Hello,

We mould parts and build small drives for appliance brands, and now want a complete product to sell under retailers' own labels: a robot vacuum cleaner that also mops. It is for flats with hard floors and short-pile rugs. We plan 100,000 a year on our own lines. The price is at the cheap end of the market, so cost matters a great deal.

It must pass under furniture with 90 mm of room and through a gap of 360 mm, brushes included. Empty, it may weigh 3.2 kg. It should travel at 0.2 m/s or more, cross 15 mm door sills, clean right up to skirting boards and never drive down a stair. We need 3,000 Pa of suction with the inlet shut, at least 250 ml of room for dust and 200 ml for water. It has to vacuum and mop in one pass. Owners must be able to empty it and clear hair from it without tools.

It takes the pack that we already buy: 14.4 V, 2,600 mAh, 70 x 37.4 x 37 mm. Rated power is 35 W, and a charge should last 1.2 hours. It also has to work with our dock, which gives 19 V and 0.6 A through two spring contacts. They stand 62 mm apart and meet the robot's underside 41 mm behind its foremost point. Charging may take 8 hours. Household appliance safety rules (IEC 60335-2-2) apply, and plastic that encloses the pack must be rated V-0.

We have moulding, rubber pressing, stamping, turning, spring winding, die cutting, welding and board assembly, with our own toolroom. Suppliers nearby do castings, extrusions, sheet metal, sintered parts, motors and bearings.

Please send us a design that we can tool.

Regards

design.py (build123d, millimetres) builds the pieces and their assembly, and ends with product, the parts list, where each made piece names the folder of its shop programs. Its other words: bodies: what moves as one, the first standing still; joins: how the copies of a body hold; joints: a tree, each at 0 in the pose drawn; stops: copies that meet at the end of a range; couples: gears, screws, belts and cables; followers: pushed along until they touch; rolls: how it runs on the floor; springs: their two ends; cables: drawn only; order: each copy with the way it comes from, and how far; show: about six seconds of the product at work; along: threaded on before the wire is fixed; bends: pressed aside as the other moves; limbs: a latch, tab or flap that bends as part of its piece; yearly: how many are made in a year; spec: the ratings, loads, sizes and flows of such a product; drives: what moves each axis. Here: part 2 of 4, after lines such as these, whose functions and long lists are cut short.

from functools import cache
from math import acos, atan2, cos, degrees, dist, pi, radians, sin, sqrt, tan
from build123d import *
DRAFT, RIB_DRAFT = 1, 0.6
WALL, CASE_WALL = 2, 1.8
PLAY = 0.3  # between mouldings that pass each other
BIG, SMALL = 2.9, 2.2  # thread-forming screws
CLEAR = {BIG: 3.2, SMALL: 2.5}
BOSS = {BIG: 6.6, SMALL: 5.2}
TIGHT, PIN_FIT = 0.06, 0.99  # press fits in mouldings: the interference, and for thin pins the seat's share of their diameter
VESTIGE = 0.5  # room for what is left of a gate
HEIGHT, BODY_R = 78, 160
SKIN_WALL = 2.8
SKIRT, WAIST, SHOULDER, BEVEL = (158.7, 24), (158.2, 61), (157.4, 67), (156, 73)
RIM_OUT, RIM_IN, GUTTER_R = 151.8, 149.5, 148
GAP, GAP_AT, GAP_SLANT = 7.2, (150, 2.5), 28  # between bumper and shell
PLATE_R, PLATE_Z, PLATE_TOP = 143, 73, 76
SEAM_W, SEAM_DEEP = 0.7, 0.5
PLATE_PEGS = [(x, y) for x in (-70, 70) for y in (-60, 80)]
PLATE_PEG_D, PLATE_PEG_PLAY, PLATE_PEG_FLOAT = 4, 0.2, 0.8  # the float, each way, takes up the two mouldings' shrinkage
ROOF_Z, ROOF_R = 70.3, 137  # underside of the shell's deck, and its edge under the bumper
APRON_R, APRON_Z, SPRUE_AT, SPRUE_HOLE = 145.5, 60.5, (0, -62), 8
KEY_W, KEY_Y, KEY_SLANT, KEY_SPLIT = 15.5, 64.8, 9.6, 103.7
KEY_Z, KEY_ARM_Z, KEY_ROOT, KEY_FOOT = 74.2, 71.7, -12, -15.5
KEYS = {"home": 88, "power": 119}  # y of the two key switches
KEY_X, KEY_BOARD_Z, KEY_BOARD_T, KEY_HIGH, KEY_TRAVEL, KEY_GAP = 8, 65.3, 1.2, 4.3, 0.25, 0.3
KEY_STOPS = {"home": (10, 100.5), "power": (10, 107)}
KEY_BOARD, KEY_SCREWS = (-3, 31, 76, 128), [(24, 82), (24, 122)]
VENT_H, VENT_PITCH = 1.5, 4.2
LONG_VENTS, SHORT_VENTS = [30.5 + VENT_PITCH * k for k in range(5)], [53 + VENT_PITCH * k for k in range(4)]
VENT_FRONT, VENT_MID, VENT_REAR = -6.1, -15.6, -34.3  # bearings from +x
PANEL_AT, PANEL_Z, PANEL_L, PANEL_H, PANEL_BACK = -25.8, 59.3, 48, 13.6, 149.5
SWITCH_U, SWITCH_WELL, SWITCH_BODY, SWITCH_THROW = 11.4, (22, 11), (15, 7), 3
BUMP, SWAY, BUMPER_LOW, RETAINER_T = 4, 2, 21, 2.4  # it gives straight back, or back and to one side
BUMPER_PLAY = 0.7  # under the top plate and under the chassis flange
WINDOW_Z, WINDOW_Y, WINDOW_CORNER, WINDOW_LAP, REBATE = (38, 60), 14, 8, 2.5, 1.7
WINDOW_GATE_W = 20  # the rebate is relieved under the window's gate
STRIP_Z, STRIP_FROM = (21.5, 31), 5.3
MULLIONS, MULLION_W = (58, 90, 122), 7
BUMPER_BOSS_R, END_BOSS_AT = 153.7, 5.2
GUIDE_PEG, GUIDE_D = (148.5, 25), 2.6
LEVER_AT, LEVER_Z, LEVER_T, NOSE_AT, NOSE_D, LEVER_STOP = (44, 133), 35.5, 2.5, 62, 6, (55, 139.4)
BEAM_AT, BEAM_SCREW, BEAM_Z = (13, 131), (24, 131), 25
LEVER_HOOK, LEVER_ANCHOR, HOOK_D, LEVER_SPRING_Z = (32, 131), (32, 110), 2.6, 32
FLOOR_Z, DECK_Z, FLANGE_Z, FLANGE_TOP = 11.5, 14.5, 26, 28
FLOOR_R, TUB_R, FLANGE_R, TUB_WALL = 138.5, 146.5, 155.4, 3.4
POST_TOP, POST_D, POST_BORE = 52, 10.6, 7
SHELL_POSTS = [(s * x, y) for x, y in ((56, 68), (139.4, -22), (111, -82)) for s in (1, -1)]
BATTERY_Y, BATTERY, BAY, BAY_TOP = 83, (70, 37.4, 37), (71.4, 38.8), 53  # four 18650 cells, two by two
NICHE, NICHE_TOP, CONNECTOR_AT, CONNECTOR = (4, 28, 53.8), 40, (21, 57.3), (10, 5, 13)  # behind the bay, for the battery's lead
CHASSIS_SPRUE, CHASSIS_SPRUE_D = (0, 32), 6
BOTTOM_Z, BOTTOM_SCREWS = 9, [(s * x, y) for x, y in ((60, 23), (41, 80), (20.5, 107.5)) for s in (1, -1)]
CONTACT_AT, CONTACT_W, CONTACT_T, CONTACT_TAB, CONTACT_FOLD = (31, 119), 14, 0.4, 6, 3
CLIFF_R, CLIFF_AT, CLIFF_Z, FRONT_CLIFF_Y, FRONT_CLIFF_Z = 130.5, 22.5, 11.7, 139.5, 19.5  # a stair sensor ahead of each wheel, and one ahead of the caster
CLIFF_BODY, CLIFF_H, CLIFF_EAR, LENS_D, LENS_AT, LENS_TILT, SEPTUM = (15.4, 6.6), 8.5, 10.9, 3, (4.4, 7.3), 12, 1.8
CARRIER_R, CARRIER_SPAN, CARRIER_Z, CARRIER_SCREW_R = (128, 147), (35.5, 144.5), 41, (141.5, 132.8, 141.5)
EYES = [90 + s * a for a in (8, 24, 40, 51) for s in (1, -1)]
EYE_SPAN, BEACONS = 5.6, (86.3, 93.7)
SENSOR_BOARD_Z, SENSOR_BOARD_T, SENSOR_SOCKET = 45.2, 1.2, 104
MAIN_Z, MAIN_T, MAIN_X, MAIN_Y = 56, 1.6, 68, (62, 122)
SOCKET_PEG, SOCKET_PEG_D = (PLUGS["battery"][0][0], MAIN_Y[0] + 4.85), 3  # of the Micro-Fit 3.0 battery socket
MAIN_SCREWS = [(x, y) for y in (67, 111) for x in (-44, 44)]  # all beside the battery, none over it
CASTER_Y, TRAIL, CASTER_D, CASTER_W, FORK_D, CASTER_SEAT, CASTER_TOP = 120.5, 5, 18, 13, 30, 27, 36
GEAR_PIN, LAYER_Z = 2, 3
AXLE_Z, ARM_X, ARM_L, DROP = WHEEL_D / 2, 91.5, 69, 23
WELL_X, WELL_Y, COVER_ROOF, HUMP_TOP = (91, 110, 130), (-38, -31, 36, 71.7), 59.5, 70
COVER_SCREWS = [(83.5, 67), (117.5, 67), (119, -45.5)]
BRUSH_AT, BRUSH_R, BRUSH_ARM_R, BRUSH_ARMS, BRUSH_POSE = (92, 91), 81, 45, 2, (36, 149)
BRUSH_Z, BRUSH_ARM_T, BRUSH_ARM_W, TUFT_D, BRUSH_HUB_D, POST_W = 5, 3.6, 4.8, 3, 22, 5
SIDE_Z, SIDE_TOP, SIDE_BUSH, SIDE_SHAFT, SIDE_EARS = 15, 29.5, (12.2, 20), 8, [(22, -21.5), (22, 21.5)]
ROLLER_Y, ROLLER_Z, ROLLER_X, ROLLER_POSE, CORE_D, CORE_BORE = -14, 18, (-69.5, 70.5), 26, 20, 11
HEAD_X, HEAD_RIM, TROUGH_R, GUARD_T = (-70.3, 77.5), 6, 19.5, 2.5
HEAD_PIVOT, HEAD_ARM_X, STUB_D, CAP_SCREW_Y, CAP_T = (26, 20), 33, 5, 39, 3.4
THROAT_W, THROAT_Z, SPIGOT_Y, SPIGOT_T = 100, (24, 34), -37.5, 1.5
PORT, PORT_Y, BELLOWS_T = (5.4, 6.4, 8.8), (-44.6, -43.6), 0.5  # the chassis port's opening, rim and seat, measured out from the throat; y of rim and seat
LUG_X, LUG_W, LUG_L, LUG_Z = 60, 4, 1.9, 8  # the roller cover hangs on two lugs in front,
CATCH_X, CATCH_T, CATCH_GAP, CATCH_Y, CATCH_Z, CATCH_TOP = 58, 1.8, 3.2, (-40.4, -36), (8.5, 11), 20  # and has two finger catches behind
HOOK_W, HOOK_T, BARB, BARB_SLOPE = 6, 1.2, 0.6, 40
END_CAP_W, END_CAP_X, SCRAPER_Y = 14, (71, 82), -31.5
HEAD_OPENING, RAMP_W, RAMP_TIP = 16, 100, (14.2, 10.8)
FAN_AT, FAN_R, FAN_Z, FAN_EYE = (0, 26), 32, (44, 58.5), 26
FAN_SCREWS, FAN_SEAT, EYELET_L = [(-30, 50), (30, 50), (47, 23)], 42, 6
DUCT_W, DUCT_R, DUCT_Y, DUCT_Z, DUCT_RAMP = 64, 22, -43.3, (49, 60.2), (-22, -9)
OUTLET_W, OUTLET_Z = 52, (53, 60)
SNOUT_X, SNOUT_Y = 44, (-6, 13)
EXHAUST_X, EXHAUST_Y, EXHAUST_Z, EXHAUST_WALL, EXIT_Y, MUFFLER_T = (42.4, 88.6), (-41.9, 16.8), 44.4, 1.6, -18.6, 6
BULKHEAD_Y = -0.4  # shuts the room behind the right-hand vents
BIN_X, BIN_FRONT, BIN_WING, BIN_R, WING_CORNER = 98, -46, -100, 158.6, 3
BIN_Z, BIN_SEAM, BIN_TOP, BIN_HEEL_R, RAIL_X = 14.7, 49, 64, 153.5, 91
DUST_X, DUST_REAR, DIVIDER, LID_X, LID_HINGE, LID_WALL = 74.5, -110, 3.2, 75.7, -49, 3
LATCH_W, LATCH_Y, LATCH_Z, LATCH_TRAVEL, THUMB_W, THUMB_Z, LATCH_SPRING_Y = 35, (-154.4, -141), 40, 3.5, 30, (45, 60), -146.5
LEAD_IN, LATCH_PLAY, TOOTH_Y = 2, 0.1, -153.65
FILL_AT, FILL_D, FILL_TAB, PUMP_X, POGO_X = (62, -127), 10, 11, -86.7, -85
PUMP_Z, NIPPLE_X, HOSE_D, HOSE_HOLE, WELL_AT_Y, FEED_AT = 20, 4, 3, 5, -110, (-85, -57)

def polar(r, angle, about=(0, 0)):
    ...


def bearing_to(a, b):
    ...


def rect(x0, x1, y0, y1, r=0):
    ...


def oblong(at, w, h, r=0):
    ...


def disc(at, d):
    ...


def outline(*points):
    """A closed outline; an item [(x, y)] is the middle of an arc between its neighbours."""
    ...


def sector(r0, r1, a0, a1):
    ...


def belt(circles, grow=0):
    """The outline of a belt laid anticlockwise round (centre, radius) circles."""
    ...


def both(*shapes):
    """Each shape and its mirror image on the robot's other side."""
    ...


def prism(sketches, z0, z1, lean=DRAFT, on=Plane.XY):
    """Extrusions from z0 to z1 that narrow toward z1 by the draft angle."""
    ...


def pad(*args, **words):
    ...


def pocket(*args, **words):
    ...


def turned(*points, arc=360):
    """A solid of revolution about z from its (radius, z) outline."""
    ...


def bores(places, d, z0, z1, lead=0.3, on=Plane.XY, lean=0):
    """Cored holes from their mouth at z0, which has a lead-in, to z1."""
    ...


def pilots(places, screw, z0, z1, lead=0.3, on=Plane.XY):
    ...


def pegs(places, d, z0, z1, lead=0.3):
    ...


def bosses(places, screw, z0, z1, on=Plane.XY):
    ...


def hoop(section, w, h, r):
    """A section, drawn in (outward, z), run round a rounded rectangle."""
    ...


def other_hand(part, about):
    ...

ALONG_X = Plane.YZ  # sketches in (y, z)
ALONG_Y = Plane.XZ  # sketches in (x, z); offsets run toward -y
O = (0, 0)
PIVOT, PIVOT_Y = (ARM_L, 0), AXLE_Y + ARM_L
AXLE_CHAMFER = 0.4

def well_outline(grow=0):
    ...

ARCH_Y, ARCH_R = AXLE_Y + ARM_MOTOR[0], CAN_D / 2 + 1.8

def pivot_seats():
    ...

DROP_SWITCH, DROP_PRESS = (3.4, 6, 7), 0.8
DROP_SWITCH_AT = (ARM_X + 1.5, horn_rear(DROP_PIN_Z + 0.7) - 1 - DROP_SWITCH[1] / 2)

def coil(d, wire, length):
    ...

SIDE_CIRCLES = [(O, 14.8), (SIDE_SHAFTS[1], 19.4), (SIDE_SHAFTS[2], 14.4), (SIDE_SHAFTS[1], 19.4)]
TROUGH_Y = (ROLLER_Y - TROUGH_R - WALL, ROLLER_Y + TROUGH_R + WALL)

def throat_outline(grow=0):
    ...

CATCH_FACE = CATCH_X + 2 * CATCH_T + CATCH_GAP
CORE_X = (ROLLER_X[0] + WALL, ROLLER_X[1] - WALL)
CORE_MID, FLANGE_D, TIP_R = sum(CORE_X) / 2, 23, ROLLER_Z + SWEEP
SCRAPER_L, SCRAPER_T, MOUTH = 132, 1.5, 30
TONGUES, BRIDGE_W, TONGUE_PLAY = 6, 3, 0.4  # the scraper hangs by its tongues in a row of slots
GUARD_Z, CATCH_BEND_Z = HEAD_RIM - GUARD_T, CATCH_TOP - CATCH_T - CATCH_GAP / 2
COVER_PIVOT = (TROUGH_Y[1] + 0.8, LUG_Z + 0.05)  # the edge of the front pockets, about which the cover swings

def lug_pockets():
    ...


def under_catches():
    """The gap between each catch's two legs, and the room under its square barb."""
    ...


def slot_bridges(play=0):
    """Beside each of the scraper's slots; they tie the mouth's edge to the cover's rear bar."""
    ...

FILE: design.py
def make_roller_cover():
    """Hooks on at the front and swings shut; a finger on the free leg of each U-shaped catch lets it go."""
    low, x0, x1, tip, z0 = GUARD_Z, HEAD_X[0] + 0.3, HEAD_X[1] + WALL, CATCH_FACE + BARB + 0.2, CATCH_Z[1]
    catch = outline((CATCH_X - 0.15, low), (tip, low), (tip, z0 + 0.8), (CATCH_FACE, z0 + 3.2), (CATCH_FACE - 0.05, CATCH_BEND_Z), [((CATCH_X + CATCH_FACE) / 2, CATCH_TOP - 0.1)], (CATCH_X, CATCH_BEND_Z))
    sides = [prism(rect(0, 100, *CATCH_Y), HEAD_RIM, z, RIB_DRAFT)[0] for z in (CATCH_TOP + 1, low)]
    with BuildPart() as cover:
        pad([rect(x0, x1, TROUGH_Y[0] - 0.5, TROUGH_Y[1] + 0.5, 1), *both(oblong((LUG_X, TROUGH_Y[1] + 1), LUG_W + 8, 8, 1), rect(CATCH_X - 8, CATCH_X + 3, CATCH_Y[0], TROUGH_Y[0] + 1.5))], HEAD_RIM, low, 20)
        pocket(both(rect(CATCH_X + CATCH_T - 0.1, CATCH_FACE + 2.2, CATCH_Y[0] - 1, CATCH_Y[1] + 1)), HEAD_RIM, low, -DRAFT)
        y, z = RAMP_TIP
        pad(outline((TROUGH_Y[1] - 1, low), (y, z - 0.9), (y, z), (y - 1.2, z), (TROUGH_Y[1] + 0.5, HEAD_RIM), (TROUGH_Y[1] - 1, HEAD_RIM)), -RAMP_W / 2, RAMP_W / 2, 0, ALONG_X)  # lifts the head over a sill
        pocket(rect(CORE_X[0] - 0.2, CORE_X[1] + 0.2, ROLLER_Y - MOUTH / 2, ROLLER_Y + MOUTH / 2, 1), HEAD_RIM, low)
        pad(oblong((END_CAP_X[0] + WALL + 2.2, ROLLER_Y), 4, END_CAP_W + 6), HEAD_RIM, ROLLER_Z - END_CAP_W / 2)  # saddle under the end cap; it leads the roller's thrust into the head's end wall
        pad(both(rect(LUG_X - LUG_W / 2 - WALL, LUG_X + LUG_W / 2 + WALL, COVER_PIVOT[0], TROUGH_Y[1] + LUG_L + 2.2)), HEAD_RIM, LUG_Z + WALL)  # their cheeks keep the cover from sliding along the roller
        add(both(*(prism(catch, 0, 50, 0, ALONG_Y)[0] & side for side in sides)))
        add(lug_pockets() + under_catches(), mode=Mode.SUBTRACT)
        pocket(Pos(CORE_MID, SCRAPER_Y) * (oblong(O, SCRAPER_L, SCRAPER_T - 0.1) - slot_bridges()), low, HEAD_RIM, 0)
    return cover.part


SCRAPER_NECK = [(1.1, HEAD_RIM), (SCRAPER_T / 2, HEAD_RIM), (SCRAPER_T / 2, GUARD_Z), (1.3, GUARD_Z)]  # under an arrowhead
SCRAPER_TOP, SCRAPER_FACE = HEAD_RIM + 1.6, [(2, 0), (-1.3, 2.4)]
SCRAPER_SECTION = [(0, SCRAPER_TOP), *SCRAPER_NECK, (1.3, 1.9), (2.6, 0.4), *SCRAPER_FACE, *((-u, z) for u, z in SCRAPER_NECK[::-1])]


def make_scraper():
    with BuildPart() as scraper:
        pad(outline(*SCRAPER_SECTION), -SCRAPER_L / 2, SCRAPER_L / 2, 0, ALONG_X)
        pocket(slot_bridges(TONGUE_PLAY), GUARD_Z, SCRAPER_TOP, 0)
    return scraper.part


LIP_SQUEEZE = 0.9  # the lips that seal on the container are drawn free; they stay bent 0.4 when they have pushed it back onto its latch
BELLOWS_Z = (-SPIGOT_Y - 2.1, -BIN_FRONT + 0.1 + LIP_SQUEEZE)


def make_bellows():
    """Drawn with z pointing astern. The collar is stretched over the head's spigot and the cuff over the chassis port's rim; the lip seals on the container."""
    (opening, rim, _), collar, back, (front, face) = PORT, -SPIGOT_Y, -PORT_Y[0], BELLOWS_Z
    with BuildSketch() as section:
        with BuildLine():
            FilletPolyline((SPIGOT_T + 0.3, collar - 0.3), (opening + 0.2, collar + 1.7), (0.6, collar + 4.4), (opening - 0.3, back + 0.3), radius=0.6)  # folds long enough for the whole float
        trace(line_width=BELLOWS_T)
        add(rect(SPIGOT_T - 0.2, SPIGOT_T + 0.8, front, collar))
        add(outline((opening - 0.6, back), (rim - 0.15, back), (rim - 0.15, -PORT_Y[1]), (rim + 0.9, -PORT_Y[1]), (rim + 0.9, back + 0.6), (rim + 0.4, back + 0.6), (rim + 1.9, face - 0.3), (rim + 1.45, face), (rim - 0.3, back + 0.6), (opening - 0.6, back + 0.6)))
    with BuildPart() as bellows:
        add(hoop(section.sketch, THROAT_W, THROAT_Z[1] - THROAT_Z[0], 2))
    return bellows.part


# Caster, drawn about its swivel

FORK_Z, SKID_Z, CASTER_SHAFT_D, CASTER_SHAFT_Z, CLIP_GROOVE = 19.5, 3.5, 4, 20.7, (3.2, 0.65)
CASTER_SHAFT_L, CASTER_KNURL_L, CLIP_Z = 18, 6, CASTER_TOP + 0.2 - CASTER_SHAFT_Z
CHEEK_X = CASTER_W / 2 + 0.35  # the roller's end play takes its gate's vestige


def caster_pin_hole():
    return prism(disc((-TRAIL, CASTER_D / 2), GEAR_PIN - TIGHT), -CASTER_W, FORK_D, 0, ALONG_X)


def make_caster_fork():
    with BuildPart() as fork:
        pad(disc(O, FORK_D), FORK_Z + WALL, FLOOR_Z - 0.5, 2)
        pocket(disc(O, FORK_D - 3.6) + rect(-CHEEK_X - 0.1, CHEEK_X + 0.1, -FORK_D, 0), FLOOR_Z - 0.5, FORK_Z)
        cheek = outline((-TRAIL - 6, FORK_Z + 1), (-TRAIL - 3.4, CASTER_D / 2 - 1), [(-TRAIL, CASTER_D / 2 - 3.5)], (-TRAIL + 2.7, CASTER_D / 2 - 2.3), (7, FORK_Z + 1))
        add(both(prism(cheek, 5, 11, 0, ALONG_X)[0] & prism(rect(CHEEK_X, CASTER_W / 2 + 3, -20, 20), FORK_Z + 1, 0, 0.5)[0]))
        nose = CASTER_D / 2 - TRAIL + 0.6
        skid = outline((nose, FORK_Z + 1), (nose + 0.2, SKID_Z), (nose + 1, SKID_Z), (FORK_D / 2 - 0.8, FLOOR_Z - 0.5), (FORK_D / 2 - 0.7, FORK_Z + 1))
        add(prism(skid, -2, 2, 0, ALONG_X)[0] & prism(rect(-1.1, 1.1, 0, FORK_D), FORK_Z + 1, 0, RIB_DRAFT)[0])  # leads a sill under the roller
        pad(disc(O, 8.4), FORK_Z + 1, CASTER_SEAT)
        bores([O], CASTER_SHAFT_D - TIGHT, CASTER_SEAT, CASTER_SHAFT_Z)
        add(caster_pin_hole(), mode=Mode.SUBTRACT)
    return fork.part


def make_caster_roller():
    r, h = CASTER_D / 2, CASTER_W / 2
    with BuildPart() as roller:
        add(turned((0, -h), (r - 2, -h), [(r, 0)], (r - 2, h), (0, h)))
        for way in (1, -1):
            pocket(disc(O, CASTER_D - 7.4) - disc(O, 5.6), way * h, way * 1.2)
        bores([O], GEAR_PIN + 0.15, h, -h, 0.2)
    return roller.part


def make_caster_shaft():
    with BuildPart() as shaft:
        Cylinder(CASTER_SHAFT_D / 2, CASTER_SHAFT_L, align=(Align.CENTER, Align.CENTER, Align.MIN))
        chamfer(shaft.edges().filter_by(GeomType.CIRCLE), AXLE_CHAMFER)
        pocket(disc(O, 6) - disc(O, CLIP_GROOVE[0]), CLIP_Z, CLIP_Z + CLIP_GROOVE[1], 0)  # for a DIN 6799 clip
    return shaft.part


# Chassis

BUMPER_BOSS_AT = (END_BOSS_AT, *MULLIONS, 180 - END_BOSS_AT)
BUMPER_BOSSES = [polar(BUMPER_BOSS_R, a) for a in BUMPER_BOSS_AT]
PUSHES = [(0, -BUMP), (SWAY, -SWAY), (-SWAY, -SWAY)]
GUIDE_PEGS = [(s * GUIDE_PEG[0], GUIDE_PEG[1]) for s in (1, -1)]
CARRIER_SCREWS = [polar(r, a) for r, a in zip(CARRIER_SCREW_R, MULLIONS)]
CLIFFS = [Location((*polar(CLIFF_R, 90 - s * (90 - CLIFF_AT)), CLIFF_Z), 90 + s * CLIFF_AT) for s in (1, -1)] + [Pos(0, FRONT_CLIFF_Y, FRONT_CLIFF_Z)]
CLIFF_SCREWS = [tuple((at * Pos(CLIFF_EAR, 0, CLIFF_H - WALL)).position) for at in CLIFFS]
SIDE_DRIVES = [Location(BRUSH_AT, 180), Location((-BRUSH_AT[0], BRUSH_AT[1]), 0)]
CAP_X = HEAD_ARM_X + 6.8
BAY_X, BAY_FRONT, BAY_WING, BAY_DOOR = BIN_X + 0.5, BIN_FRONT + 0.5, BIN_WING + 0.5, 57
POGO_Z = BIN_SEAM
PORT_TOP = THROAT_Z[1] + PORT[2] + 1.6


def pair(*places):
    return [(s * x, y) for x, y in places for s in (1, -1)]


SIDE_SCREWS = pair(*[(BRUSH_AT[0] - x, BRUSH_AT[1] + y) for x, y in SIDE_EARS])
CAP_SCREWS = pair((CAP_X, CAP_SCREW_Y))


def bay_outline(x, grow=0):
    return rect(-x - grow, x + grow, BAY_FRONT + grow, -200) + rect(-200, 200, BAY_WING + grow, -200)


def bay_mouth():
    """The bay's outline, with a lead-in at the corners that the container meets first."""
    half = [(BAY_X, BAY_FRONT), (BAY_X, BAY_WING + LEAD_IN), (BAY_X + LEAD_IN, BAY_WING), (200, BAY_WING), (200, -200)]
    return outline(*half, *[(-x, y) for x, y in half[::-1]])


def bay_room():
    """The container's bay; its walls lean back for draft."""
    return prism(bay_mouth(), DECK_Z, HEIGHT, -0.5)[0]


def rail_ramps():
    ramp = outline((BAY_WING, DECK_Z - LEAD_IN), (BAY_WING + 3 * LEAD_IN, DECK_Z), (BAY_WING, DECK_Z))
    return both(prism(ramp, RAIL_X, BAY_X + LEAD_IN, 0, ALONG_X)[0] & prism(bay_mouth(), DECK_Z, FLOOR_Z, 0.5)[0])


def pogo_notch(y0, y1, floor, mouth):
    return prism(oblong((POGO_X, (y0 + y1) / 2), 9, abs(y1 - y0)), floor, mouth, -RIB_DRAFT)


def connector_hole():
    return prism(oblong(CONNECTOR_AT, CONNECTOR[0] + 0.1, CONNECTOR[1] + 0.1), NICHE_TOP - WALL, NICHE_TOP, 0)[0]


def port_frame():
    return prism(rect(-THROAT_W / 2 - PORT[2] - 2, THROAT_W / 2 + PORT[2] + 2, PORT_Y[0], BAY_FRONT + 3.5), DECK_Z, PORT_TOP, 0.5)[0]


def port():
    """The opening for the bellows, and the seat round its rim."""
    opening, rim, seat = map(throat_outline, PORT)
    return [*prism(opening, -PORT_Y[0], -BAY_FRONT - 4.5, 0, ALONG_Y), *prism(seat, -PORT_Y[0], -BAY_FRONT + 1, 0, ALONG_Y), *prism(seat - rim, -PORT_Y[0], -PORT_Y[1], 0, ALONG_Y)]


def under_cliffs(grow):
    return [Pos(Z=-CLIFF_Z) * at * oblong(O, CLIFF_BODY[0] + grow, CLIFF_BODY[1] + grow, 1.5) for at in CLIFFS[:2]]


def front_cliff_well():
    """Opens downward, together with the caster's room."""
    w, h = CLIFF_BODY[0] + 0.6, CLIFF_BODY[1] + 0.6
    return prism(oblong((0, FRONT_CLIFF_Y), w, h, 1.5), FLOOR_Z, FLANGE_TOP, 0.5)[0] + prism(rect(-w / 2, w / 2, CASTER_Y, FRONT_CLIFF_Y), FLOOR_Z, BEAM_Z - WALL, 0.5)[0]


@cache
def make_chassis():
    slope = (TUB_R - FLOOR_R) / (FLANGE_Z - FLOOR_Z)
    inner = lambda z, wall=TUB_WALL: (FLOOR_R - wall + slope * (z - FLOOR_Z), z)
    within = turned((0, FLOOR_Z + 1), inner(FLOOR_Z + 1, 1.2), inner(FLANGE_Z + 1, 1.2), (FLANGE_R - 0.3, FLANGE_Z + 1), (FLANGE_R - 0.8, HEIGHT), (0, HEIGHT))
    root, caster, bay = DECK_Z - 0.5, (0, CASTER_Y), (0, BATTERY_Y)
    side_room = [at * belt(SIDE_CIRCLES, 0.5) for at in SIDE_DRIVES]
    with BuildPart() as chassis:
        # tub and flange; the flange stands back by the bumper's travel, and is its stop
        add(turned((0, FLOOR_Z), (FLOOR_R, FLOOR_Z), (TUB_R, FLANGE_Z), (TUB_R, FLANGE_TOP), (0, FLANGE_TOP)))
        notches = [oblong((x, y + 6 - BUMP), 2 * SWAY + 4.6, 12 + BOSS[SMALL], 2.5) for x, y in BUMPER_BOSSES[1:-1]]
        (x, y), r = GUIDE_PEG, GUIDE_D / 2
        guide = belt([((x + u, y + v), r) for u, v in (O, (-SWAY, -SWAY), (-SWAY, -12), (SWAY + 1, -12), (SWAY + 1, -SWAY - 1))])  # its V centres the bumper against the springs
        flange = disc(O, 2 * FLANGE_R)
        for push in PUSHES:
            flange -= rect(-200, 200, 0, 200) - disc(push, 2 * (skin_r(FLANGE_TOP) - SKIN_WALL))
        pad(flange - both(rect(TUB_R + 0.2, BODY_R, -8.5, 17), guide) - notches, FLANGE_TOP, FLANGE_Z, 0)
        pad([at * belt(SIDE_CIRCLES, 2.4) for at in SIDE_DRIVES], FLANGE_TOP, FLOOR_Z, RIB_DRAFT)
        add(turned((0, DECK_Z), inner(DECK_Z), inner(FLANGE_TOP), (0, FLANGE_TOP)), mode=Mode.SUBTRACT)
        pocket(side_room, FLANGE_TOP + 2, DECK_Z, RIB_DRAFT)
        # walls and posts that stand on the sloping side
        standing = prism(bay_outline(BAY_X, 3.2) & disc(O, 2 * BODY_R), root, BIN_TOP - 2, 0.5)
        standing += prism([disc(at, POST_D) for at in SHELL_POSTS], root, POST_TOP, 0.7)
        standing += prism([disc(at, 6) for at in CARRIER_SCREWS], root, CARRIER_Z, RIB_DRAFT)
        standing += prism([disc(at, 8) for at in pair(LEVER_AT)], root, LEVER_Z, RIB_DRAFT)
        standing += prism(disc(caster, FORK_D + 6.4) + oblong((0, FRONT_CLIFF_Y), CLIFF_BODY[0] + 4.8, 15, 1), root, BEAM_Z)
        standing += prism(disc(CLIFF_SCREWS[2][:2], BOSS[SMALL]), root, CLIFF_SCREWS[2][2], RIB_DRAFT)
        standing += prism(rect(WELL_X[2] + WALL + 0.5, TUB_R - 2, BULKHEAD_Y - 1.2, BULKHEAD_Y + 1.2), root, APRON_Z - 0.8, RIB_DRAFT)
        standing += prism(both(sector(TUB_R - 3.3, TUB_R, -4.5, 22)), FLANGE_Z - 6, APRON_Z - 0.5, RIB_DRAFT)
        standing += prism([*both(*(sector(TUB_R - 3.1, TUB_R - 0.1, *span) for span in ((21, 38), (51.5, 58)))), sector(TUB_R - 3.1, TUB_R - 0.1, 76, 104)], FLANGE_Z - 6, CARRIER_Z - 0.5, RIB_DRAFT)
        standing += prism(both(rect(100, 107, -83.2, -80.8), rect(100, 150, -63.2, -60.8)), root, POST_TOP - 6, RIB_DRAFT)
        add([s & within for s in standing])
        # battery bay, wheel wells, saddles and ribs
        pad(oblong(bay, BAY[0] + 6, BAY[1] + 6, 5), root, BAY_TOP, RIB_DRAFT)
        x, y = MAIN_SCREWS[1]
        pad(both(rect(BAY[0] / 2 + 1, x - 2.4, y - 1.2, y + 1.2)), root, BAY_TOP - 0.5, RIB_DRAFT)  # ties the board's rear posts to the bay
        pad(rect(NICHE[0] - 2.4, NICHE[1] + 2.4, NICHE[2] - 2.4, BATTERY_Y - BAY[1] / 2, 3), root, NICHE_TOP, RIB_DRAFT)
        pad([*both(well_outline(WALL + 0.2)), rect(WELL_X[2], WELL_X[2] + 4, BULKHEAD_Y - 1.6, BULKHEAD_Y + 1.6)], root, AXLE_Z, RIB_DRAFT)
        pad(rect(EXHAUST_X[1] + 0.3, EXHAUST_X[1] + 2.5, BAY_FRONT + 1.5, WELL_Y[1] - WALL - 0.1), root, EXHAUST_Z + 1, RIB_DRAFT)  # keeps the exhaust out of the head's opening
        pad(rect(EXHAUST_X[1] + 0.2, EXHAUST_X[1] + 2.8, WELL_Y[1] - WALL - 2, WELL_Y[1] - 1), root, AXLE_Z, RIB_DRAFT)
        pad(both(rect(CAP_X - 3.2, CAP_X + 3.2, HEAD_PIVOT[0] - 6, HEAD_PIVOT[0] + 6)), root, HEAD_PIVOT[1])
        pad([rect(-27, 27, 42, 43.6), *both(rect(14, 15.6, 43, 62), rect(x + 2.4, SHELL_POSTS[0][0] - 4, y - 0.8, y + 0.8))], root, 22, RIB_DRAFT)
        pad(both(rect(BEAM_AT[0], BEAM_SCREW[0], BEAM_AT[1] - 1.2, BEAM_AT[1] + 1.2)), root, BEAM_Z, RIB_DRAFT)
        pad(disc(caster, 13), BEAM_Z - 1, CASTER_SEAT + WALL)
        pad(disc(caster, 8.6), CASTER_SEAT, CASTER_TOP)
        seats = [(pair(*COVER_SCREWS), BIG, root, AXLE_Z), (SIDE_SCREWS, BIG, root, SIDE_TOP - 2.5), (CAP_SCREWS, BIG, root, HEAD_PIVOT[1]), (FAN_SCREWS, BIG, root, FAN_SEAT),
                 (MAIN_SCREWS, BIG, root, MAIN_Z), *(([(x, y)], SMALL, root, z) for x, y, z in CLIFF_SCREWS[:2]), (pair(BEAM_SCREW), SMALL, root, BEAM_Z), (BOTTOM_SCREWS, BIG, root, 21.5)]
        add([s for places, screw, z0, z1 in seats for s in prism([disc(at, BOSS[screw] + 0.012 * (z1 - z0)) for at in places], z0, z1, RIB_DRAFT)])
        pad([disc(at, 4) for at in pair(LEVER_AT)], LEVER_Z, LEVER_Z + LEVER_T + 0.2, 0)
        pad([disc(at, 3) for at in pair(LEVER_STOP)], FLANGE_TOP - 1, LEVER_Z + LEVER_T, RIB_DRAFT)  # hold the levers against their springs while the bumper is off
        pad([disc(at, HOOK_D + 0.4) for at in pair(LEVER_ANCHOR)], root, LEVER_Z + 2, RIB_DRAFT)
        pad(both(rect(LEVER_HOOK[0] - 1, LEVER_HOOK[0] + 1, LEVER_ANCHOR[1], LEVER_HOOK[1] + 3)), root, LEVER_SPRING_Z - 2.9, RIB_DRAFT)  # braces the post, and keeps the spring on the lever's peg
        # rooms that open downward
        rooms = prism(oblong(bay, *BAY, 1), FLOOR_Z, BAY_TOP - WALL, RIB_DRAFT) + prism(disc(caster, FORK_D + 2.4), FLOOR_Z, BEAM_Z - WALL)
        rooms += prism(rect(*NICHE, BATTERY_Y - BAY[1] / 2 + 2, 1), FLOOR_Z, NICHE_TOP - WALL, RIB_DRAFT)
        rooms += prism([disc(at, POST_BORE) for at in SHELL_POSTS], FLOOR_Z, POST_TOP - WALL, 0.7)
        for places, top in (FAN_SCREWS, FAN_SEAT), (MAIN_SCREWS, MAIN_Z), (pair(LEVER_AT), LEVER_Z + 2):
            rooms += prism([disc(at, 4.2) for at in places], FLOOR_Z, top - 13, RIB_DRAFT)
        add([*rooms, front_cliff_well()], mode=Mode.SUBTRACT)
        pocket(disc(caster, 9.4), BEAM_Z - WALL - 1, CASTER_SEAT)
        # openings through the floor
        add([bay_room(), *rail_ramps()], mode=Mode.SUBTRACT)
        pocket([rect(-WELL_X[0] + WALL + 0.3, WELL_X[0] - WALL - 0.3, BAY_FRONT + 3.5, HEAD_OPENING), bay_outline(RAIL_X)], DECK_Z, FLOOR_Z - 1, 0)
        add(port_frame())
        pocket(rect(-BAY_DOOR, BAY_DOOR, BAY_FRONT - 1, BAY_FRONT + 4), PORT_TOP, HEIGHT, -RIB_DRAFT)
        add(port(), mode=Mode.SUBTRACT)
        pocket(both(well_outline()), FLOOR_Z, AXLE_Z + 1, -RIB_DRAFT)
        pocket(both(rect(WELL_X[0] - WALL - 1, WELL_X[0] + 0.6, ARCH_Y - ARCH_R, ARCH_Y + ARCH_R)), DECK_Z, AXLE_Z + 1, -RIB_DRAFT)  # for the wheel motors
        add(both(*pivot_seats(), *prism(disc(HEAD_PIVOT, STUB_D + 0.25), CAP_X - 4, CAP_X + 4, 0, ALONG_X)) + pogo_notch(BAY_FRONT - 1, BAY_FRONT + 4, POGO_Z - 2.5, HEIGHT), mode=Mode.SUBTRACT)
        slots = [oblong((x + s * (CONTACT_W / 2 + 0.2), y), 1.2, CONTACT_TAB + 0.6) for x, y in pair(CONTACT_AT) for s in (1, -1)]
        pocket([*slots, *under_cliffs(0.2), *(disc(at, BRUSH_HUB_D + 1) for at in pair(BRUSH_AT))], FLOOR_Z, CLIFF_Z + CLIFF_H, -RIB_DRAFT)
        add(connector_hole(), mode=Mode.SUBTRACT)
        # holes
        for places, screw, z0, z1 in seats[:-1]:
            pilots(places, screw, z1, z1 - 11 if z1 > AXLE_Z else max(z1 - (18 if screw == BIG else 12), FLOOR_Z + 1.5))
        pilots(BOTTOM_SCREWS, BIG, FLOOR_Z, 19.8)
        pilots([CLIFF_SCREWS[2][:2]], SMALL, CLIFF_SCREWS[2][2], FRONT_CLIFF_Z - WALL)
        pilots(CARRIER_SCREWS, SMALL, CARRIER_Z, CARRIER_Z - 12)
        pilots(pair(LEVER_AT), SMALL, LEVER_Z + LEVER_T + 0.2, LEVER_Z - 9, 0.1)
        bores(SHELL_POSTS, CLEAR[BIG], POST_TOP, POST_TOP - WALL, 0)
        bores([caster], CASTER_SHAFT_D + 0.15, CASTER_SEAT, CASTER_TOP)
    return chassis.part

def make_bottom_cover():
    """Shuts the battery bay and its niche; its edge carries on the tub's slope."""
    with BuildPart() as cover:
        add(turned((0, BOTTOM_Z), (FLOOR_R - 2.4, BOTTOM_Z), (FLOOR_R, FLOOR_Z - 0.6), (FLOOR_R, FLOOR_Z), (0, FLOOR_Z)))
        pad([disc(at, BRUSH_HUB_D + 12) for at in pair(BRUSH_AT)], FLOOR_Z, BOTTOM_Z, 10)
        pocket([rect(-200, 200, HEAD_OPENING, -200), *both(well_outline(0.2), rect(WELL_X[1], 200, WELL_Y[2], 0))], FLOOR_Z, BOTTOM_Z, -DRAFT)
        windows = [belt([((0, CASTER_Y), FORK_D / 2 + 1.2), ((0, BODY_R), FORK_D / 2 + 1.2)]), *(disc(at, BRUSH_HUB_D + 1.6) for at in pair(BRUSH_AT)), *(oblong(at, CONTACT_W + 2, CONTACT_W + 1, 1) for at in pair(CONTACT_AT))]
        pocket(windows + under_cliffs(0), FLOOR_Z, BOTTOM_Z, -DRAFT)
        pad([oblong((0, BATTERY_Y + s * (BAY[1] / 2 - 0.9)), 60, 1.4) for s in (1, -1)], FLOOR_Z, FLOOR_Z + 2)  # locate it in the bay
        pocket(disc(CHASSIS_SPRUE, CHASSIS_SPRUE_D + 3), FLOOR_Z, FLOOR_Z - VESTIGE, 20)
        bores(BOTTOM_SCREWS, CLEAR[BIG], BOTTOM_Z, FLOOR_Z, 1.4)
    return cover.part


BATTERY_PAD = (50, 24, 3.5)


def make_battery_pad():
    with BuildPart() as foam:
        pad(oblong(O, *BATTERY_PAD[:2], 2), 0, BATTERY_PAD[2], 0)
    return foam.part


CONTACT_TIP = DECK_Z + CONTACT_FOLD + CONTACT_T * pi / 4


def contact(folded):
    """A plate under the floor whose two tabs pass through it and are folded over."""
    t, w, under = CONTACT_T, CONTACT_W / 2, FLOOR_Z - CONTACT_T
    with BuildPart() as plate:
        pad(oblong(O, CONTACT_W - 2 * t, CONTACT_W, 1), under, FLOOR_Z, 0)
        bend = [(w - t, under), [polar(2 * t, -45, (w - t, FLOOR_Z + t))], (w + t, FLOOR_Z + t)]
        back = [(w, FLOOR_Z + t), [polar(t, -45, (w - t, FLOOR_Z + t))], (w - t, FLOOR_Z)]
        if folded:
            tip = [(w + t, DECK_Z), [polar(t, 45, (w, DECK_Z))], (w, DECK_Z + t), (w - CONTACT_FOLD, DECK_Z + t), (w - CONTACT_FOLD, DECK_Z), (w, DECK_Z)]
        else:
            tip = [(w + t, CONTACT_TIP), (w, CONTACT_TIP)]
        pad(both(outline(*bend, *tip, *back)), -CONTACT_TAB / 2, CONTACT_TAB / 2, 0, ALONG_Y)
    return plate.part


def make_charging_contact():
    return contact(True)


LENSES = [Pos(s * LENS_AT[0], 0, LENS_AT[1]) * Rot(0, s * LENS_TILT, 0) for s in (1, -1)]  # emitter and receiver; their axes cross near the floor


def make_drop_sensor_housing():
    """Opaque, with no window: emitter and receiver each look down through a chamber of their own."""
    (x, z), lean, r = LENS_AT, tan(radians(LENS_TILT)), LENS_D / 2
    wall = lambda h, out: (x + (h - z) * lean + out / cos(radians(LENS_TILT)), h)
    chamber = prism(outline((0, 0), wall(0, r + 0.03), wall(CLIFF_H, r + 0.03), (0, CLIFF_H)), -3, 3, 0, ALONG_Y)[0] & prism(rect(SEPTUM / 2, 20, -r - 0.03, r + 0.03), 0, CLIFF_H, -RIB_DRAFT)[0]
    flange_seat = outline((x - 2.3, z + 2.3 * lean), (x + 2, z - 2 * lean), (x + 2.4, CLIFF_H), (x - 2.3, CLIFF_H))
    with BuildPart() as housing:
        pad(oblong(O, *CLIFF_BODY, 1.5), CLIFF_H, 0, RIB_DRAFT)
        pad(belt([(O, 2.8), ((CLIFF_EAR, 0), 2.6)]), CLIFF_H, CLIFF_H - WALL)
        add(both(chamber, *prism(flange_seat, -r - 0.55, r + 0.55, 0, ALONG_Y)), mode=Mode.SUBTRACT)
        bores([(CLIFF_EAR, 0)], CLEAR[SMALL], CLIFF_H, CLIFF_H - WALL, 0)
    return housing.part


def make_sensor_carrier():
    """A curved tray with a window for each emitter and each receiver."""
    (r0, r1), top = CARRIER_R, CARRIER_Z + 10.5
    with BuildPart() as carrier:
        pad(sector(r0, r1, *CARRIER_SPAN), CARRIER_Z, top)
        pocket(sector(r0 + 1.6, r1 - 1.6, CARRIER_SPAN[0] + 0.7, CARRIER_SPAN[1] - 0.7), top, CARRIER_Z + 1.6)
        bosses(CARRIER_SCREWS, SMALL, CARRIER_Z + 1, SENSOR_BOARD_Z)
        pocket([Rot(0, 0, a) * oblong((r1 - 1, s * EYE_SPAN / 2), 4, 4) for a in EYES for s in (1, -1)] + [Rot(0, 0, a) * oblong((r1 - 1, 0), 4, 7) for a in BEACONS], top, SENSOR_BOARD_Z + 0.8)
        bores(CARRIER_SCREWS, CLEAR[SMALL], SENSOR_BOARD_Z, CARRIER_Z, 0)
    return carrier.part


# Circuit boards, bare

def sensor_board_outline():
    return sector(CARRIER_R[0] + 2, CARRIER_R[1] - 2, CARRIER_SPAN[0] + 1, CARRIER_SPAN[1] - 1) - [disc(at, 2.4) for at in CARRIER_SCREWS]


def main_board_outline():
    x, (y0, y1) = MAIN_X, MAIN_Y
    half = [(8, y0 + 10), (8, y0), (48.5, y0), (48.5, y0 + 14), (x, y0 + 14), (x, y1 - 8), (x - 14, y1)]
    edge = outline(*half, *[(-u, v) for u, v in half[::-1]]).face()
    return Sketch([edge.fillet_2d(1, edge.vertices())]) - [disc(at, CLEAR[BIG]) for at in MAIN_SCREWS]


def key_board_outline():
    return rect(*KEY_BOARD, 2) - [disc(at, 2.4) for at in KEY_SCREWS]


def bare_board(sketch, thickness):
    with BuildPart() as board:
        extrude(sketch, amount=thickness, dir=(0, 0, 1))
    return board.part


def make_main_board():
    return bare_board(main_board_outline() - disc(SOCKET_PEG, SOCKET_PEG_D), MAIN_T)


def make_sensor_board():
    return bare_board(sensor_board_outline(), SENSOR_BOARD_T)


def make_key_board():
    return bare_board(key_board_outline(), KEY_BOARD_T)


# Skin

def skin_r(z):
    return SKIRT[0] + (WAIST[0] - SKIRT[0]) * (z - SKIRT[1]) / (WAIST[1] - SKIRT[1])


def inset(point, by=SKIN_WALL):
    return point[0] - by, point[1]


def skin(by=0):
    """All that lies inside the side wall's outer face, or inside a face so much further in."""
    return turned((0, SKIRT[1]), inset(SKIRT, by), inset(WAIST, by), [inset(SHOULDER, by)], inset(BEVEL, by), (0, BEVEL[1]))


def rim_section(gutter_z, gutter_under, low):
    """Side wall and rim from the gutter's underside round to its top."""
    crown = HEIGHT - 3.2
    return [(GUTTER_R + 1.7, gutter_under), (GUTTER_R + 2.2, crown), (RIM_OUT - 0.6, crown), (BEVEL[0] - 2.55, BEVEL[1] - 1), [inset(SHOULDER)], inset(WAIST), inset((skin_r(low), low)),
            (skin_r(low), low), WAIST, [SHOULDER], BEVEL, (RIM_OUT, HEIGHT), (RIM_IN, HEIGHT), (GUTTER_R + 0.4, gutter_z + 0.8), (GUTTER_R - 0.6, gutter_z)]


def gap_outline(y):
    """All that lies ahead of the slanted gap's middle, when that is shifted by y."""
    edge = lambda x: (x, GAP_AT[1] + y - (abs(x) - GAP_AT[0]) * tan(radians(GAP_SLANT)))
    return outline(edge(-170), edge(-130), edge(130), edge(170), (170, 200), (-170, 200))


def beyond_gap(y, lean):
    return prism(gap_outline(y), BUMPER_LOW - 1, HEIGHT + 1, lean)[0]


def end_wall(r, low):
    """The ring from which the walls are cut that close the rim on both sides of the gap."""
    return turned((r, low), inset((skin_r(low), low), 1), inset(WAIST, 1), inset(BEVEL, 1.5), (RIM_OUT - 0.5, HEIGHT - 2), (RIM_IN + 0.2, HEIGHT - 2), (GUTTER_R + 1, ROOF_Z + 1.2), (r - 0.6, ROOF_Z + 1))


def radial(angle, z):
    """A sketch plane that faces outward at this bearing; its x runs along the wall."""
    return Plane((0, 0, z), (*polar(1, angle + 90), 0), (*polar(1, angle), 0))


PANEL = radial(PANEL_AT, PANEL_Z)


def vent_slots(rows, a0, a1, drawn):
    """Slots between two bearings, whose ends run along the bearing on which their slide is drawn."""
    u0, u1 = (SKIRT[0] * sin(radians(a - drawn)) for a in (a0, a1))
    between = prism(rect(u0, u1, 0, HEIGHT), BODY_R, 40, RIB_DRAFT, radial(drawn, 0))[0]
    r0, r1, h = SKIRT[0] - 4, BODY_R + 1, VENT_H / 2
    return [turned((r0, z - h + 0.15), (r1, z - h - 0.1), (r1, z + h + 0.1), (r0, z + h - 0.15)) & between for z in rows]


def right_vents():
    return vent_slots(LONG_VENTS, VENT_FRONT, VENT_REAR, PANEL_AT) + vent_slots(SHORT_VENTS, VENT_FRONT, VENT_MID, PANEL_AT)


def left_vents():
    return vent_slots(LONG_VENTS, 180 - VENT_FRONT, 180 - VENT_REAR, 180 + PANEL_AT)


def panel_seat(play=0):
    return prism(oblong(O, PANEL_L - play, PANEL_H - play, 5.5), SKIRT[0] + 1, PANEL_BACK, on=PANEL)[0]


def wing_corners(y, z):
    """What rounding takes off the upper front edges of the container's wings."""
    r = WING_CORNER
    return both(*prism(rect(y + 1, y - r + 0.3, z + 1, z - r) - disc((y - r, z - r), 2 * r), BIN_X + 1.5, 200, 0, ALONG_X))


def bin_opening():
    return prism(rect(-BODY_R, BODY_R, BAY_WING + 0.3, -200), SKIRT[1] - 1, BIN_TOP + 0.4, 0.5)[0] - wing_corners(BAY_WING + 0.05, BIN_TOP + 0.45)


def duct_outline(grow=0):
    w, y = DUCT_W / 2 + grow, DUCT_RAMP[1]
    r = DUCT_R + grow
    return outline((-w, DUCT_Y - grow), (w, DUCT_Y - grow), (w, y), polar(r, 16, FAN_AT), [polar(r, 90, FAN_AT)], polar(r, 164, FAN_AT), (-w, y))


def exhaust_outline(grow=0):
    return rect(EXHAUST_X[0] - grow, EXHAUST_X[1] + grow, EXHAUST_Y[0] - grow, EXHAUST_Y[1] + grow, max(2.4 + grow, 0.4))


LEAD_NOTCH_X = EXHAUST_X[1] + 4  # where the power switch's lead leaves the exhaust's way


def plate_peg_holes():
    """The hole beside the keys locates the top plate, the slot opposite clocks it, and the other two are clear."""
    (far, *others, near), d = PLATE_PEGS, PLATE_PEG_D + PLATE_PEG_PLAY
    ends = [(polar(s * PLATE_PEG_FLOAT, bearing_to(far, near), far), d / 2) for s in (1, -1)]
    bores([near], d, PLATE_Z, ROOF_Z)
    pocket(belt(ends), PLATE_Z, ROOF_Z, 0)
    pocket(belt(ends, 0.3), PLATE_Z, PLATE_Z - 0.3, 45)
    bores(others, d + 2 * PLATE_PEG_FLOAT, PLATE_Z, ROOF_Z)


@cache
def make_top_shell():
    ledge = ROOF_Z - WALL
    with BuildPart() as shell:
        add(turned((0, ROOF_Z), *rim_section(PLATE_Z, ROOF_Z, SKIRT[1]), (0, PLATE_Z)))
        behind = beyond_gap(-GAP / 2 - 2.6, -0.5)
        add([ring & behind for ring in (end_wall(TUB_R + 0.8, SKIRT[1]), *prism(disc(O, 2 * GUTTER_R) - disc(O, 2 * APRON_R - 2), APRON_Z, ROOF_Z + 1, 0))])
        add(beyond_gap(-GAP / 2, -0.5) - prism(disc(O, 2 * ROOF_R), 0, HEIGHT + 2, 0)[0], mode=Mode.SUBTRACT)
        apron = turned((ROOF_R - WALL, ROOF_Z + 1), (ROOF_R - WALL + 0.1, ledge), (APRON_R - 2, ledge), (APRON_R - 1.8, APRON_Z), (APRON_R, APRON_Z), (APRON_R - 0.2, ROOF_Z), (ROOF_R - 0.5, ROOF_Z), (ROOF_R - 0.5, ROOF_Z + 1))
        add(apron & behind)  # carries the bumper's top flange
        pad(rect(-6, 6, LATCH_Y[0] + 0.43, LATCH_Y[0] - 1.6), ROOF_Z + 0.5, BIN_TOP, 0.5)  # the latch's catch
        add(bin_opening(), mode=Mode.SUBTRACT)
        # under the deck
        ribs = [*both(rect(86, 87.6, -52, -118), rect(40, 41.6, -52, -136)), rect(-44, -45.6, -34, 58), rect(44, 45.6, EXHAUST_Y[1] + PLAY, 58), rect(-87, 87, -52, -53.6), rect(-45, 45, 56.4, 58)]
        pad(ribs, ROOF_Z + 0.5, BIN_TOP + 0.3)
        pad(both(oblong(DROP_SWITCH_AT, 1.6, DROP_SWITCH[1] - 1.6)), ROOF_Z + 0.5, COVER_ROOF + DROP_SWITCH[2] - 0.7)  # keep the drop switches in their seats
        pad(both(rect(ARM_X + 12.6, ARM_X + 14.2, PIVOT_Y - 18, PIVOT_Y + 6)), ROOF_Z + 0.5, COVER_ROOF + 1)  # keep the springs on the horns' pegs
        pad([duct_outline(-WALL - 0.1) - duct_outline(-WALL - 1.3), exhaust_outline(-EXHAUST_WALL - 0.1) - exhaust_outline(-EXHAUST_WALL - 1.3)], ROOF_Z + 0.5, ROOF_Z - 1.2)
        # ribs over the bay's wall, the wheel cover and the bulkhead lead the exhaust to the right-hand vents
        pad(rect(EXHAUST_X[1] - 1, BAY_X + 2.4, BAY_FRONT + 2.4, BAY_WING + 1) + rect(BAY_X, BAY_X + 12, BAY_WING + 1, BAY_WING + 2.6) - rect(0, BAY_X + 0.8, BAY_FRONT + 0.8, -200), ROOF_Z + 0.5, BIN_TOP - 1.7)
        pad(rect(EXHAUST_X[1] + PLAY, WELL_X[1] - 2 * WALL, EXIT_Y, EXIT_Y + 1.6), ROOF_Z + 0.5, COVER_ROOF + PLAY)
        pocket(oblong((LEAD_NOTCH_X, EXIT_Y), 3, 5), COVER_ROOF, COVER_ROOF + 2.6)
        pad(rect(WELL_X[2] + WALL, APRON_R - 0.5, BULKHEAD_Y - 0.8, BULKHEAD_Y + 0.8), ROOF_Z + 0.5, APRON_Z)
        bosses(SHELL_POSTS, BIG, ROOF_Z + 0.5, POST_TOP)
        bosses(KEY_SCREWS, SMALL, ROOF_Z + 0.5, KEY_BOARD_Z + KEY_BOARD_T)
        pilots(SHELL_POSTS, BIG, POST_TOP, ROOF_Z)
        pilots(KEY_SCREWS, SMALL, KEY_BOARD_Z + KEY_BOARD_T, PLATE_Z)
        plate_peg_holes()
        bores([SPRUE_AT], SPRUE_HOLE, PLATE_Z, ROOF_Z, 0)
        pocket(rect(KEY_FOOT - 4.5, KEY_W + 2, KEY_BOARD[2], ROOF_R - 5, 2), ROOF_Z, PLATE_Z, -DRAFT)
        add([*right_vents(), *left_vents(), panel_seat()], mode=Mode.SUBTRACT)
    return shell.part


def key_outline(name, gap=0):
    x0, x1, edge = 0.35 - gap, 0.35 + KEY_W + gap, PLATE_R + 10 * gap
    if name == "power":
        return rect(x0, x1, KEY_SPLIT + 0.3 - 2 * gap, 200) & disc(O, 2 * edge)
    return outline((x0, KEY_Y - 1.8 * gap), (x1, KEY_Y + KEY_SLANT - 0.6 * gap), (x1, KEY_SPLIT - 0.3 + gap), (x0, KEY_SPLIT - 0.3 + gap))


KEY_PEGS = {name: [(KEY_FOOT, y + s * 6) for s in (1, -1)] for name, y in KEYS.items()}


def make_top_plate():
    with BuildPart() as plate:
        add(turned((0, PLATE_Z), (PLATE_R, PLATE_Z), (PLATE_R - 0.05, PLATE_TOP - 0.6), (PLATE_R - 0.65, PLATE_TOP), (0, PLATE_TOP)))
        pocket(rect(-SEAM_W / 2, SEAM_W / 2, -PLATE_R - 1, KEY_Y + 1), PLATE_TOP, PLATE_TOP - SEAM_DEEP, 10)
        pocket(key_outline("home", 0.3) + key_outline("power", 0.3), PLATE_Z, PLATE_TOP, 0)
        pegs(PLATE_PEGS, PLATE_PEG_D, PLATE_Z, ROOF_Z - 0.5)
        pegs(KEY_PEGS["home"] + KEY_PEGS["power"], 2, PLATE_Z, KEY_ARM_Z - 0.4, 0.2)
    return plate.part


def key(name):
    """A cap on two flexing arms whose foot is welded under the plate."""
    y = KEYS[name]
    with BuildPart() as button:
        pad(key_outline(name), KEY_Z, PLATE_TOP, 3)
        pad(rect(0.35, 2.2, y - 9, y + 9), KEY_Z, KEY_ARM_Z, 0)
        pad([rect(KEY_ROOT - 1, 1, y + s * 6, y + s * 9) for s in (1, -1)], KEY_ARM_Z, KEY_ARM_Z + 1.1, 0)
        pad(rect(KEY_FOOT - 3, KEY_ROOT, y - 9, y + 9), KEY_ARM_Z, PLATE_Z, 0)
        pad(disc((KEY_X, y), 2.6), KEY_Z, KEY_BOARD_Z + KEY_BOARD_T + KEY_HIGH + KEY_GAP)
        pad(disc(KEY_STOPS[name], 2.5), KEY_Z, KEY_BOARD_Z + KEY_BOARD_T + 1)  # takes a hard push
        bores(KEY_PEGS[name], 2.1, PLATE_Z, KEY_ARM_Z, 0.2)
    return button.part


def make_home_button():
    return key("home")


def make_power_button():
    return key("power")


def in_panel(shape):
    return PANEL.location.inverse() * shape


def make_switch_panel():
    """Drawn with z pointing out of the wall."""
    floor = PANEL_BACK + WALL
    with BuildPart() as panel:
        add(in_panel(panel_seat(0.06) & skin()))
        pocket(oblong((SWITCH_U, 0), *SWITCH_WELL, 4.4), SKIRT[0], floor)
        add(prism(oblong((-SWITCH_U, 0), SWITCH_WELL[0] - 2, SWITCH_WELL[1] - 1, 3.8), PANEL_BACK, SKIRT[0])[0] & in_panel(skin(WALL)), mode=Mode.SUBTRACT)
        pocket(oblong((SWITCH_U, 0), SWITCH_BODY[0] + 0.1, SWITCH_BODY[1] + 0.1), floor, PANEL_BACK, 0)
    return panel.part


# Bumper

def window_band(shrink):
    return prism(rect(WINDOW_Y + shrink, 200, WINDOW_Z[0] + shrink, WINDOW_Z[1] - shrink, WINDOW_CORNER - shrink), -200, 200, 0, ALONG_X)[0]


def window_panes():
    """The openings behind the window, between the mullions."""
    edges = [190, *(polar(BUMPER_BOSS_R, a)[0] for a in MULLIONS), -190]
    panes = prism([rect(a - MULLION_W / 2, b + MULLION_W / 2, 0, 200) for a, b in zip(edges, edges[1:])], 0, HEIGHT, 0)
    return [pane & window_band(WINDOW_LAP) for pane in panes]


def window_seat():
    relief = prism(oblong((0, WINDOW_Z[0]), WINDOW_GATE_W + 2, 2 * VESTIGE), -200, -100, 0, ALONG_Y)[0]
    return [window_band(0) + relief - skin(REBATE), *(pane - skin(SKIN_WALL + 0.6) for pane in window_panes())]


@cache
def make_bumper():
    top, under = PLATE_Z - BUMPER_PLAY, ROOF_Z + 0.2
    with BuildPart() as bumper:
        add(turned((ROOF_R + BUMP + 0.4, under), *rim_section(top, under, BUMPER_LOW), (ROOF_R + BUMP + 0.4, top), arc=180))
        add(end_wall(TUB_R + 3.5, BUMPER_LOW) - beyond_gap(GAP / 2 + 2, 0.5))
        add(beyond_gap(GAP / 2, 0.5), mode=Mode.INTERSECT)
        columns = [Rot(0, 0, a) * belt([((BUMPER_BOSS_R, 0), 2.5), ((BODY_R, 0), 2.5)]) for a in BUMPER_BOSS_AT]
        add([s & end_wall(TUB_R + 3.5, BUMPER_LOW) for s in prism(columns, HEIGHT, FLANGE_Z - BUMPER_PLAY, 0.5)])
        add(window_seat(), mode=Mode.SUBTRACT)
        pilots(BUMPER_BOSSES, SMALL, FLANGE_Z - BUMPER_PLAY, FLANGE_Z + 12)
    return bumper.part


def make_window():
    (z0, z1), play, thick = WINDOW_Z, 0.12, REBATE - 0.03
    section = (0, z0 + play), (0, z1 - play), (thick, z1 - play - 0.2), (thick, z0 + play + 0.2)
    with BuildPart() as window:
        add(turned(*((skin_r(z) - by, z) for by, z in section)))
        add(window_band(0.08), mode=Mode.INTERSECT)
        pad(sector(skin_r(z0) - thick + 0.05, skin_r(z0) - 0.05, 86, 94), z0 + play, z0 + 1, 0)  # land for the gate
    return window.part


def make_rubbing_strip():
    z0, z1 = STRIP_Z
    with BuildPart() as strip:
        section = (skin_r(z0), z0), (BODY_R, z0), (BODY_R - 0.1, z1 - 3.2), (BODY_R - 0.5, z1 - 2.8), (BODY_R - 0.6, z1 - 0.5), (BODY_R - 0.9, z1), (skin_r(z1), z1)
        add(Rot(0, 0, STRIP_FROM) * turned(*section, arc=180 - 2 * STRIP_FROM))
    return strip.part


RETAINER_Z = FLANGE_Z - BUMPER_PLAY - RETAINER_T


def make_bumper_retainer():
    top = RETAINER_Z + RETAINER_T
    with BuildPart() as retainer:
        pad((disc(O, 2 * (SKIRT[0] - SKIN_WALL - 0.2)) - [disc((-x, -y), 2 * TUB_R + 0.8) for x, y in PUSHES]) & gap_outline(GAP / 2 + 2.5), RETAINER_Z, top)
        pegs(GUIDE_PEGS, GUIDE_D, top, FLANGE_TOP + 0.5)
        bores(BUMPER_BOSSES, CLEAR[SMALL] - 0.1, RETAINER_Z, top, 0)
    return retainer.part


NOSE = polar(skin_r(LEVER_Z + 1) - SKIN_WALL - NOSE_D / 2, NOSE_AT)


def lever_lead_in():
    """The bevel on the nose, by which the bumper pushes the lever off its stop as it is lowered."""
    r, top = skin_r(LEVER_Z) - SKIN_WALL, LEVER_Z + LEVER_T
    return prism(outline((r - 1.5, top), (r + 0.5, top - 2), (r + 0.5, top)), -10, 10, 0, Plane((0, 0, 0), (*polar(1, NOSE_AT), 0), (*polar(1, NOSE_AT - 90), 0)))[0]


def make_right_bumper_lever():
    """The nose pushes the bumper forward; when that gives, the flag leaves the light beam."""
    top = LEVER_Z + LEVER_T
    with BuildPart() as lever:
        tongue = belt([(LEVER_HOOK, 2.2), ((LEVER_HOOK[0], LEVER_HOOK[1] - 7), 2.2)])  # keeps the spring down
        pad(belt([(LEVER_AT, 4.4), (NOSE, NOSE_D / 2)]) + belt([(LEVER_AT, 3.6), (BEAM_AT, 2.2)]) + tongue, top, LEVER_Z)
        add(lever_lead_in(), mode=Mode.SUBTRACT)
        pad(oblong(BEAM_AT, 1.4, 3), LEVER_Z, BEAM_Z + 4.5, RIB_DRAFT)
        pad(disc(LEVER_HOOK, HOOK_D + 0.1), LEVER_Z, LEVER_SPRING_Z - 2.5)
        bores([LEVER_AT], 4.2, LEVER_Z, top, 0.2)
    return lever.part


def make_left_bumper_lever():
    return other_hand(make_right_bumper_lever(), Plane.YZ)


LEVER_SPRING_Y, LEVER_SPRING_D, LEVER_SPRING_WIRE = (LEVER_ANCHOR[1] + HOOK_D / 2 + 0.05, LEVER_HOOK[1] - HOOK_D / 2), 4, 0.4


def make_lever_spring():
    return coil(LEVER_SPRING_D, LEVER_SPRING_WIRE, LEVER_SPRING_Y[1] - LEVER_SPRING_Y[0])


# Air duct

def outlet(y0, y1):
    return prism(rect(-OUTLET_W / 2, OUTLET_W / 2, *OUTLET_Z, 2), -y0, -y1, 0, ALONG_Y)


def make_duct():
    """A tray from the filter's outlet to the blower's eye; the shell's deck is its roof."""
    (z0, z1), (y0, y1) = DUCT_Z, DUCT_RAMP
    under = lambda t: prism(outline((-60, 0), (-60, z0 + t), (y0 - t / 2.7, z0 + t), (y1 - t / 2.7, z1 + t), (60, z1 + t), (60, 0)), -50, 50, 0, ALONG_X)[0]
    with BuildPart() as duct:
        add(prism(duct_outline(), ROOF_Z, z0, RIB_DRAFT)[0] - under(0))
        add(prism(duct_outline(-WALL), ROOF_Z, z0, RIB_DRAFT)[0] - under(1.6), mode=Mode.SUBTRACT)
        bores([FAN_AT], FAN_EYE, z1, z1 + 2, 0)
        add(outlet(DUCT_Y + WALL + 0.5, DUCT_Y - 1), mode=Mode.SUBTRACT)
    return duct.part


FAN_SEAL_T, DUCT_LIP_Z = 2.5, DUCT_Y - BIN_FRONT + 0.1 + LIP_SQUEEZE


def make_duct_seal():
    """Drawn with z pointing astern: a foot that is glued to the duct, and a lip that suction presses on the dust lid."""
    with BuildPart() as seal:
        add(hoop(outline(O, (2, 0), (2, 1), (3.1, DUCT_LIP_Z - 0.3), (2.35, DUCT_LIP_Z), (1.1, 1), (0, 1)), OUTLET_W, OUTLET_Z[1] - OUTLET_Z[0], 2))
    return seal.part


def make_blower_seal():
    with BuildPart() as seal:
        pad(disc(O, FAN_EYE + 12) - disc(O, FAN_EYE), 0, FAN_SEAL_T, 0)
    return seal.part


def snout_notch():
    return prism(rect(EXHAUST_X[0] - 1, SNOUT_X + PLAY, SNOUT_Y[0] - 0.5, SNOUT_Y[1] + 0.5), EXHAUST_Z, FAN_Z[1] + PLAY, RIB_DRAFT)[0]


def exit_notch():
    return prism(rect(EXHAUST_X[1] - 4, EXHAUST_X[1] + 1, EXHAUST_Y[0] + 2.6, EXIT_Y), ROOF_Z, EXHAUST_Z + EXHAUST_WALL, RIB_DRAFT)[0]


def make_exhaust_duct():
    """A tray that straddles the blower's snout and leads its air through the muffler, and out behind the wheel cover; the shell's deck is its roof."""
    x0, x1 = EXHAUST_X
    with BuildPart() as duct:
        pad(exhaust_outline(), ROOF_Z, EXHAUST_Z, RIB_DRAFT)
        pocket(exhaust_outline(-EXHAUST_WALL), ROOF_Z, EXHAUST_Z + EXHAUST_WALL, RIB_DRAFT)
        pad([rect(x, x + 3, EXIT_Y + 0.4, EXIT_Y + 2) for x in (x0 + 1, x1 - 4)], EXHAUST_Z + 1, ROOF_Z - 4, RIB_DRAFT)  # the muffler leans on these
        add([snout_notch(), exit_notch()], mode=Mode.SUBTRACT)
    return duct.part


MUFFLER = (EXHAUST_X[1] - EXHAUST_X[0] - 2 * EXHAUST_WALL, ROOF_Z - EXHAUST_Z - EXHAUST_WALL)


def make_muffler():
    """Open-cell foam across the whole duct."""
    with BuildPart() as foam:
        pad(oblong(O, *MUFFLER, 1), 0, MUFFLER_T, 0)
    return foam.part


# Container

INLET_X, INLET_GROW, MOP_CATCH_Z = PUMP_X + NIPPLE_X, 2, BIN_Z + WALL + 0.05
LID_SEAL_W, LID_SEAL_T, LID_SEAL_GAP = 3, 2, 1.4  # foam round the dust lid
LID_SEAL_Z = BIN_SEAM - LID_WALL - LID_SEAL_GAP


def bin_outline(by=0):
    shape = (rect(-BIN_X + by, BIN_X - by, BIN_FRONT - by, -120) + rect(-200, 200, BIN_WING - by, -200)) & disc(O, 2 * (BIN_R - by))
    face = shape.face()
    face = face.fillet_2d(3 - by, [v for v in face.vertices() if v.Y > BIN_FRONT - 5])
    return Sketch([face.fillet_2d(1, [v for v in face.vertices() if abs(v.X) > BIN_X + 10])])


def latch_shaft(grow=0):
    return rect(-LATCH_W / 2 - LATCH_PLAY - grow, LATCH_W / 2 + LATCH_PLAY + grow, LATCH_Y[0] - LATCH_PLAY - 5 * grow, LATCH_Y[1] + LATCH_PLAY + grow)


def water_room(grow=0):
    wall, divider = 2.2 - grow, DIVIDER - grow
    return bin_outline(wall) & rect(-200, 200, BIN_WING - wall, -200) - rect(-DUST_X - divider, DUST_X + divider, 0, DUST_REAR - divider) - latch_shaft(WALL - grow)
